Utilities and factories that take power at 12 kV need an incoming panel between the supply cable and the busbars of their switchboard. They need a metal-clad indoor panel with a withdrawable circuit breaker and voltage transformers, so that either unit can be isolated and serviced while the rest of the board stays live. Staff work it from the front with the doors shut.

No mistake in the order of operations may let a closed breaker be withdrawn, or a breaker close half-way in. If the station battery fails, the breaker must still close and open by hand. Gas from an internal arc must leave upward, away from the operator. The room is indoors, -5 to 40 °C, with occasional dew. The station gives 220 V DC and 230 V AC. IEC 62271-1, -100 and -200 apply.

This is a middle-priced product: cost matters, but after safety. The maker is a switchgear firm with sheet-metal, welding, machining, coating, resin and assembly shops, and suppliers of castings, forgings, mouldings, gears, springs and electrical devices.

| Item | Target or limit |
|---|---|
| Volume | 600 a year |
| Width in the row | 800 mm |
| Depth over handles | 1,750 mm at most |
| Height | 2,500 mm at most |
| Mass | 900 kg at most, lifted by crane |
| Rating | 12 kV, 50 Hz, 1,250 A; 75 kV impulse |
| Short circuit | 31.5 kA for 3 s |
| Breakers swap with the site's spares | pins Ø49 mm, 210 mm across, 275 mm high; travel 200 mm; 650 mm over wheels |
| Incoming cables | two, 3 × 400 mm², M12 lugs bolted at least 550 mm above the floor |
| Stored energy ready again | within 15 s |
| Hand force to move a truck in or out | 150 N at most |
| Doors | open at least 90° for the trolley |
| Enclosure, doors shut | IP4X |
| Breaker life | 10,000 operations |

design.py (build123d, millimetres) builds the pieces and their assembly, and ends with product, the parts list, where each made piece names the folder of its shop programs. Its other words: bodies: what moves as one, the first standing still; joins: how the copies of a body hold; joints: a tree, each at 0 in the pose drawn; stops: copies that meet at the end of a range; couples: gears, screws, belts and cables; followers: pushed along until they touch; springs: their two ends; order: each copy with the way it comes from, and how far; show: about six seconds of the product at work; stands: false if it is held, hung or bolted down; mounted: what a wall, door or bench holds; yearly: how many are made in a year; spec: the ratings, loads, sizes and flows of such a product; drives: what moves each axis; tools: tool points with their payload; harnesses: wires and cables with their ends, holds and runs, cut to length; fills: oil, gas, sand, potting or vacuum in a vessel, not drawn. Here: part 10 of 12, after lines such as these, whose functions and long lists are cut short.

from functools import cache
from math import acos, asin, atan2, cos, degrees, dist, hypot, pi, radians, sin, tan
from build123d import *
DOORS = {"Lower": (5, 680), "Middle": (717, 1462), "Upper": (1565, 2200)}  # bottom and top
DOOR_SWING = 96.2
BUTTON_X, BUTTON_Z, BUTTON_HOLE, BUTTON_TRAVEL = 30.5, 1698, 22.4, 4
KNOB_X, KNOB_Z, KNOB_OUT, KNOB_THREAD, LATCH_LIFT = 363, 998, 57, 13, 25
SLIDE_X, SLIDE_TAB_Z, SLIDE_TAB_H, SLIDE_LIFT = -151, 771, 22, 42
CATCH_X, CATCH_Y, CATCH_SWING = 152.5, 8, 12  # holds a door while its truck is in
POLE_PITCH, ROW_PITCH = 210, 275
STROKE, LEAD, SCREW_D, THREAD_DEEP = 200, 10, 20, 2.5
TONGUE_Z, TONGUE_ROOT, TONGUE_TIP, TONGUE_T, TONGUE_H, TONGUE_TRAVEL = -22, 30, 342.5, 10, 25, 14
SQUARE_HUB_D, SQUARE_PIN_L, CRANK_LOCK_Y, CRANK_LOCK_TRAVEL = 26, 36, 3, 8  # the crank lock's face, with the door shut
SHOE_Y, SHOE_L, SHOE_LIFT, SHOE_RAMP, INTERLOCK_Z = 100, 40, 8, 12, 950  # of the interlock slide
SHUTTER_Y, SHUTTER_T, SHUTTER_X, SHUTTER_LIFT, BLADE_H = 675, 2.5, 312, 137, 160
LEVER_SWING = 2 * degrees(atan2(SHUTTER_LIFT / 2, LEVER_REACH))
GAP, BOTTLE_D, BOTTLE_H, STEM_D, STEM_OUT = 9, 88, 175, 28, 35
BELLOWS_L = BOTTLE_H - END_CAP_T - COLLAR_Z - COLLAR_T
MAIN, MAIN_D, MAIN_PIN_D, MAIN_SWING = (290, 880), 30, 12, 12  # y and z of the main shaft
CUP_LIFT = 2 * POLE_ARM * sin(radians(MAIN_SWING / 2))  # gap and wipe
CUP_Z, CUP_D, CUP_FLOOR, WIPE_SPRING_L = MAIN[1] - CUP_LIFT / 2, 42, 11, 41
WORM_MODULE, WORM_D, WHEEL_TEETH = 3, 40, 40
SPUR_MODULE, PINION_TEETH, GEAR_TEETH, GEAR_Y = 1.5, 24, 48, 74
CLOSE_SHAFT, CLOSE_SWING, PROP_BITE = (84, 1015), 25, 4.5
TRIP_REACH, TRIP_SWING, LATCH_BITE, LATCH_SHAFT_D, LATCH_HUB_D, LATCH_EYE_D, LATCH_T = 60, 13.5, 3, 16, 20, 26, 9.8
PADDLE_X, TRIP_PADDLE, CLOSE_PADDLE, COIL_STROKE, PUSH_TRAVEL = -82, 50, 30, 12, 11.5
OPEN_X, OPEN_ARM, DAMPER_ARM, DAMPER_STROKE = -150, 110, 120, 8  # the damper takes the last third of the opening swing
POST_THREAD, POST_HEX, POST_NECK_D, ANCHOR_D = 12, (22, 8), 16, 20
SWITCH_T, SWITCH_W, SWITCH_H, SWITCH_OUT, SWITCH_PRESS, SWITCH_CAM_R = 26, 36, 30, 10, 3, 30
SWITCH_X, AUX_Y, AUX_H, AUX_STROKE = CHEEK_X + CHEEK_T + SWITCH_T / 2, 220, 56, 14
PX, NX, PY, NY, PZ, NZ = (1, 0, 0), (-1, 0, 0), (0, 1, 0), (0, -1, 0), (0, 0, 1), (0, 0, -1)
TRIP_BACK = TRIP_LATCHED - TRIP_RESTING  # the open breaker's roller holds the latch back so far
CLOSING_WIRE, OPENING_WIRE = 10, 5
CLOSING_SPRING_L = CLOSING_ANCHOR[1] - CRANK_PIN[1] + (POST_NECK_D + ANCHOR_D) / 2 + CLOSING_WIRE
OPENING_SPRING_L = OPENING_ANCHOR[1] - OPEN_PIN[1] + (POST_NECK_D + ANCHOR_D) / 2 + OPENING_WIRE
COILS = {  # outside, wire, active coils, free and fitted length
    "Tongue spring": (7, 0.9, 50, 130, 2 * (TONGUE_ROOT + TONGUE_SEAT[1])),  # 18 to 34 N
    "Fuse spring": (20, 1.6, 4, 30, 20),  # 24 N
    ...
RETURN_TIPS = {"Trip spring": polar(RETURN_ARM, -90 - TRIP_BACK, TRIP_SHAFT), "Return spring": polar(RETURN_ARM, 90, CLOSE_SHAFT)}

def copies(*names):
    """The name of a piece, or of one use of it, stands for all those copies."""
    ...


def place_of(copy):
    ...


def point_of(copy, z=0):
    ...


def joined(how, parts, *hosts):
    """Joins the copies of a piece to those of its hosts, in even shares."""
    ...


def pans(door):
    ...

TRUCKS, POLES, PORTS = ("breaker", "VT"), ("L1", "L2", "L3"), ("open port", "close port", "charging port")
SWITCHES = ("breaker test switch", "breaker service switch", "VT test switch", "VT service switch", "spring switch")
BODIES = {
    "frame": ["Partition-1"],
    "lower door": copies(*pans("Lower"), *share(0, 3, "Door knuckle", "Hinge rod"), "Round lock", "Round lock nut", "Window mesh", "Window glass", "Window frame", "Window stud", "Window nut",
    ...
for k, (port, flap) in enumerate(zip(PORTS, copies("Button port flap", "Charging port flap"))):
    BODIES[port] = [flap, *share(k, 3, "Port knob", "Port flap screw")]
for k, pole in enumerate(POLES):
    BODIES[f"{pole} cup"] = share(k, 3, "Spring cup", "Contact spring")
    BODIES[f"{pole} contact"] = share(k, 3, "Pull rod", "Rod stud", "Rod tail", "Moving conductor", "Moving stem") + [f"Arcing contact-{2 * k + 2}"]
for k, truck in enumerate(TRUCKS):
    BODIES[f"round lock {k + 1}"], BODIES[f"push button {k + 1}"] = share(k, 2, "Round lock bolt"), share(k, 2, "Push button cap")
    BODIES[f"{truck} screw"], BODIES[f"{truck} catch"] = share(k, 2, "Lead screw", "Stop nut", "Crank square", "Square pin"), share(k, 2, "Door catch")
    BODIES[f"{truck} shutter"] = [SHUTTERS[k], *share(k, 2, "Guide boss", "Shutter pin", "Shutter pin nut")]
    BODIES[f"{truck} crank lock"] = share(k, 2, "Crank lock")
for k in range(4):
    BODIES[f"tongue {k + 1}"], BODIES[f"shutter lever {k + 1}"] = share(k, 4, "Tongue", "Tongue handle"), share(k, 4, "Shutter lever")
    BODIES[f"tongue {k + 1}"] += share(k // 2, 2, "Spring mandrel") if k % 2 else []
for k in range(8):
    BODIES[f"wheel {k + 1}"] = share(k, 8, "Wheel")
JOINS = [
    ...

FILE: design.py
    *joined("press", "Floor bush", "Front floor"), *joined("weld", "Braid stud", *[pans(door)[1] for door in DOORS]), *joined("press", "Post stud", "Left front side"),
]


# ================================================================ joints
JOINTS, STOPS, COUPLES, FOLLOWERS, SPRINGS = [], [], [], [], []


def joint(kind, body, on, at, axis, span=None, stops=(), **more):
    """A joint that is named after the body that it moves, with the pairs that meet at the ends of its range."""
    JOINTS.append({"name": body, "type": kind, "on": on, "moves": body, "at": point_of(at), "axis": list(axis), **({"range": list(span)} if span else {}), **more})
    STOPS.extend({"joint": body, "at": end, "between": list(pair)} for end, pair in zip(span or (), stops) if pair)


def follower(body, toward, *between):
    FOLLOWERS.append({"joint": body, "between": list(between), "toward": toward})


def couple(body, drive, *between, **more):
    COUPLES.append({"follows": body, "drive": drive, "between": list(between), **more})


def spring(copy, start, end, length, hook=0):
    """hook: from the spring's start to the middle of the pin that it turns on."""
    SPRINGS.append({"copy": copy, "from": [start, point_of(copy, hook)], "to": [end, point_of(copy, length + hook)]})


UNLOCKED = {"lower door": {"round lock 1": 90, "round lock 2": 90}, "middle door": {"middle lock": 90, "latch bar": LATCH_LIFT}, "upper door": {"upper lock": 90}}
for k, (door, body) in enumerate(zip(DOORS, UNLOCKED)):
    joint("hinge", body, "frame", f"Hinge rod-{k + 1}", NZ, (0, DOOR_SWING), (None, (f"{door} hinge stile-1", f"Frame knuckle-{2 * k + 1}")), after=UNLOCKED[body], holds_by="hand")
for k, door in enumerate(("middle", "upper"), 1):
    joint("hinge", f"{door} lock", f"{door} door", f"Key lock-{k}", PY, (0, 90), holds_by=[f"Key lock-{k}", f"Key lock plug-{k}"])
    joint("hinge", f"round lock {k}", "lower door", f"Round lock-{k}", PY, (0, 90), holds_by=[f"Round lock-{k}", f"Round lock bolt-{k}"])
    joint("slide", f"push button {k}", "upper door", f"Push button-{k}", PY, (0, BUTTON_TRAVEL))
for k, port in enumerate(PORTS, 1):
    joint("hinge", port, "middle door", f"Port knob-{k}", PY, holds_by="hand")
joint("slide", "latch bar", "middle door", "Latch bar-1", PZ, (0, LATCH_LIFT), [("Latch bar-1", "Slide sleeve-3")] * 2, holds_by="hand")
joint("slide", "port slide", "middle door", "Port slide-1", PZ, (0, SLIDE_LIFT), [("Port slide-1", "Slide sleeve-1")] * 2, holds_by="hand")
joint("hinge", "port strap", "lower door", "Port strap-1", NZ, (0, 90), (None, ("Port strap-1", "Strap fork-1")), holds_by="hand")

for k, (truck, door, pusher) in enumerate(zip(TRUCKS, ("middle door", "lower door"), copies("Lock pusher", "Port cup"))):
    n, carriage, door_open = k + 1, f"{truck} truck", {**UNLOCKED[door], door: DOOR_SWING}
    joint("slide", f"{truck} crank lock", "frame", f"Crank lock-{n}", NY, (-2, CRANK_LOCK_TRAVEL), [(f"Crank lock-{n}", f"{stop}-{n}") for stop in ("Beam sleeve", "Crank square")])
    follower(f"{truck} crank lock", 1, f"Crank lock-{n}", pusher)
    spring(f"Crank lock spring-{n}", f"{truck} crank lock", "frame", COILS["Crank lock spring"][-1])
    joint("hinge", f"{truck} screw", "frame", f"Lead screw-{n}", PY, (0, 360 * STROKE / LEAD))
    joint("slide", carriage, "frame", f"Chassis-{n}", PY, (0, STROKE), ((f"Chassis-{n}", f"Beam-{n}"), (f"Lead nut-{n}", f"Stop nut-{n}")))
    couple(carriage, f"{truck} screw", f"Lead nut-{n}", f"Lead screw-{n}", ratio=LEAD / 360, left=True)
    joint("hinge", f"{truck} catch", "frame", f"Door catch-{n}", NX, (0, CATCH_SWING), (None, (f"Door catch-{n}", f"Beam-{n}")))
    follower(f"{truck} catch", 1, f"Door catch-{n}", f"Chassis-{n}")
    joint("slide", f"{truck} shutter", "frame", f"Guide rod-{2 * k + 1}", PZ, (0, SHUTTER_LIFT), [(f"Guide boss-{4 * k + end}", f"Rod bracket-{4 * k + end}") for end in (1, 2)])
    for side, inward in ((2 * k + 1, PX), (2 * k + 2, NX)):
        joint("hinge", f"shutter lever {side}", "frame", f"Shutter lever-{side}", PX, (0, LEVER_SWING))
        follower(f"shutter lever {side}", -1, f"Shutter lever-{side}", f"Shutter roller-{side}")
        joint("slide", f"tongue {side}", "frame", f"Tongue-{side}", inward, (0, TONGUE_TRAVEL), [(f"Tongue-{side}", f"Tongue screw-{2 * side}")] * 2, after=door_open)
    couple(f"{truck} shutter", f"shutter lever {2 * k + 1}", f"Shutter pin-{2 * k + 1}", f"Shutter lever-{2 * k + 1}", ratio=SHUTTER_LIFT / LEVER_SWING)
    spring(f"Tongue spring-{n}", f"tongue {2 * k + 2}", f"tongue {2 * k + 1}", COILS["Tongue spring"][-1])
    for number, toward in ((2 * k + 1, -1), (2 * k + 2, 1)):
        joint("slide", SWITCHES[number - 1], carriage, f"Limit plunger-{number}", PY, (-SWITCH_PRESS, 0))
        follower(SWITCHES[number - 1], toward, f"Limit plunger-{number}", f"Striker-{n}")
    for wheel in range(4 * k + 1, 4 * k + 5):
        joint("hinge", f"wheel {wheel}", carriage, f"Wheel-{wheel}", NX)
        couple(f"wheel {wheel}", carriage, f"Wheel-{wheel}", f"Rail-{(wheel + 1) // 2}", friction=True)

# the breaker's mechanism
for body, at, axis in (("cam shaft", "Cam shaft-1", PX), ("worm", "Worm shaft-1", PY), ("motor", "Motor shaft-1", PY)):
    joint("hinge", body, "breaker truck", at, axis, **({"after": {"closing coil": COIL_STROKE}} if body == "cam shaft" else {}))
couple("worm", "cam shaft", "Worm shaft-1", "Worm wheel-1", ratio=WHEEL_TEETH)
couple("motor", "worm", "Pinion-1", "Spur gear-1", ratio=-GEAR_TEETH / PINION_TEETH)
joint("hinge", "main shaft", "breaker truck", "Main shaft-1", PX, (0, MAIN_SWING))
follower("main shaft", -1, "Cam roller-1", "Closing cam-1")  # past the cam's nose the trip latch holds it closed until it is tripped
joint("hinge", "spring flag", "breaker truck", "Spring flag-1", NX, (0, 9))
follower("spring flag", -1, "Spring flag-1", "Eccentric-1")
joint("slide", "damper", "breaker truck", "Damper-1", NZ, (0, DAMPER_STROKE))
follower("damper", 1, "Damper rod-1", "Opening lever-1")
joint("slide", "auxiliary switch", "breaker truck", "Auxiliary plunger-1", NZ, (0, AUX_STROKE))
follower("auxiliary switch", 1, "Auxiliary plunger-1", "Lock finger-1")
joint("slide", "spring switch", "breaker truck", "Limit plunger-5", PY, (0, SWITCH_PRESS))
follower("spring switch", -1, "Limit plunger-5", "Switch cam-1")
joint("hinge", "trip latch", "breaker truck", "Trip shaft-1", PX, (TRIP_BACK - TRIP_SWING, TRIP_BACK), (("Return arm-1", "Stop pin-2"), ("Return arm-1", "Stop pin-1")))
follower("trip latch", 1, "Trip latch-1", "Latch roller-1", "Open button-1", "Coil plunger-1")
joint("hinge", "closing latch", "breaker truck", "Closing shaft-1", PX, (0, CLOSE_SWING), (("Return arm-2", "Stop pin-3"), ("Return arm-2", "Stop pin-4")))
follower("closing latch", -1, "Closing latch-1", "Close button-1", "Coil plunger-2")
joint("slide", "interlock", "breaker truck", "Interlock slide-1", PZ, (-1, SHOE_LIFT + 1), [("Interlock slide-1", "Interlock screw-1")] * 2)
follower("interlock", -1, "Interlock slide-1", "Lock bar-1")
for latch, latch_spring in zip(("trip latch", "closing latch"), RETURN_TIPS):
    spring(f"{latch_spring}-1", latch, "breaker truck", COILS[latch_spring][-1])
for k, (coil, button) in enumerate((("trip coil", "open button"), ("closing coil", "close button")), 1):
    joint("slide", coil, "breaker truck", f"Release coil-{k}", (NZ, NY)[k - 1], (0, COIL_STROKE))
    joint("slide", button, "breaker truck", f"Button spring-{k}", PY, (0, PUSH_TRAVEL), ((f"Button clip-{k}", "Button guide-1"), (BODIES[button][0], "Button guide-1")))
    spring(f"Button spring-{k}", button, "breaker truck", 20.5)
spring("Closing spring-1", "cam shaft", "breaker truck", CLOSING_SPRING_L, hook=(POST_NECK_D + CLOSING_WIRE) / 2)
spring("Opening spring-1", "main shaft", "breaker truck", OPENING_SPRING_L)
for k, pole in enumerate(POLES, 1):
    joint("slide", f"{pole} cup", "breaker truck", f"Spring cup-{k}", PZ, (0, CUP_LIFT))
    couple(f"{pole} cup", "main shaft", f"Spring cup-{k}", f"Cup pin-{k}", ratio=CUP_LIFT / MAIN_SWING)
    joint("slide", f"{pole} contact", "breaker truck", f"Moving conductor-{k}", PZ, (0, GAP), (None, (f"Arcing contact-{2 * k}", f"Arcing contact-{2 * k - 1}")))
    follower(f"{pole} contact", 1, f"Rod tail-{k}", f"Cup pin-{k}")
    spring(f"Contact spring-{k}", f"{pole} cup", f"{pole} contact", WIPE_SPRING_L)
    spring(f"Bellows-{k}", "breaker truck", f"{pole} contact", BELLOWS_L)


# ================================================================ order of assembly
BESIDE = (POLE_PITCH / 2, 0, 0)  # into the gap between two phases


def put(way, travel, *names):
    """Copies that don't touch each other, in one step."""
    return [{"put": copies(*names), "from": list(way), "travel": travel}]


def stack(way, travel, *names):
    """One piece after the other, from the same side."""
    return [step for name in names for step in put(way, travel, name)]


def lead(path, *names):
    return [{"put": copies(*names), "path": [list(move) for move in path]}]


def fit(travel, *names, way=PZ, then=()):
    """Each copy comes in along its own axis: screws, nuts, rivets, pins and bushes. Further out, its way may turn."""
    steps = {}
    for copy in copies(*names):
        place = place_of(copy)
        axis = tuple(round(v, 5) + 0 for v in (place * Pos(*way)).position - place.position)
        steps.setdefault((copy.rsplit("-", 1)[0], axis), []).append(copy)
    return sum([lead(([travel * v for v in axis], *then), *same) if then else put(axis, travel, *same) for (_, axis), same in steps.items()], [])


def in_place(how, *names):
    return [{"put": copies(*names), "in_place": how}]


def group(name, *steps):
    return [{"group": name, "steps": sum(steps, [])}]
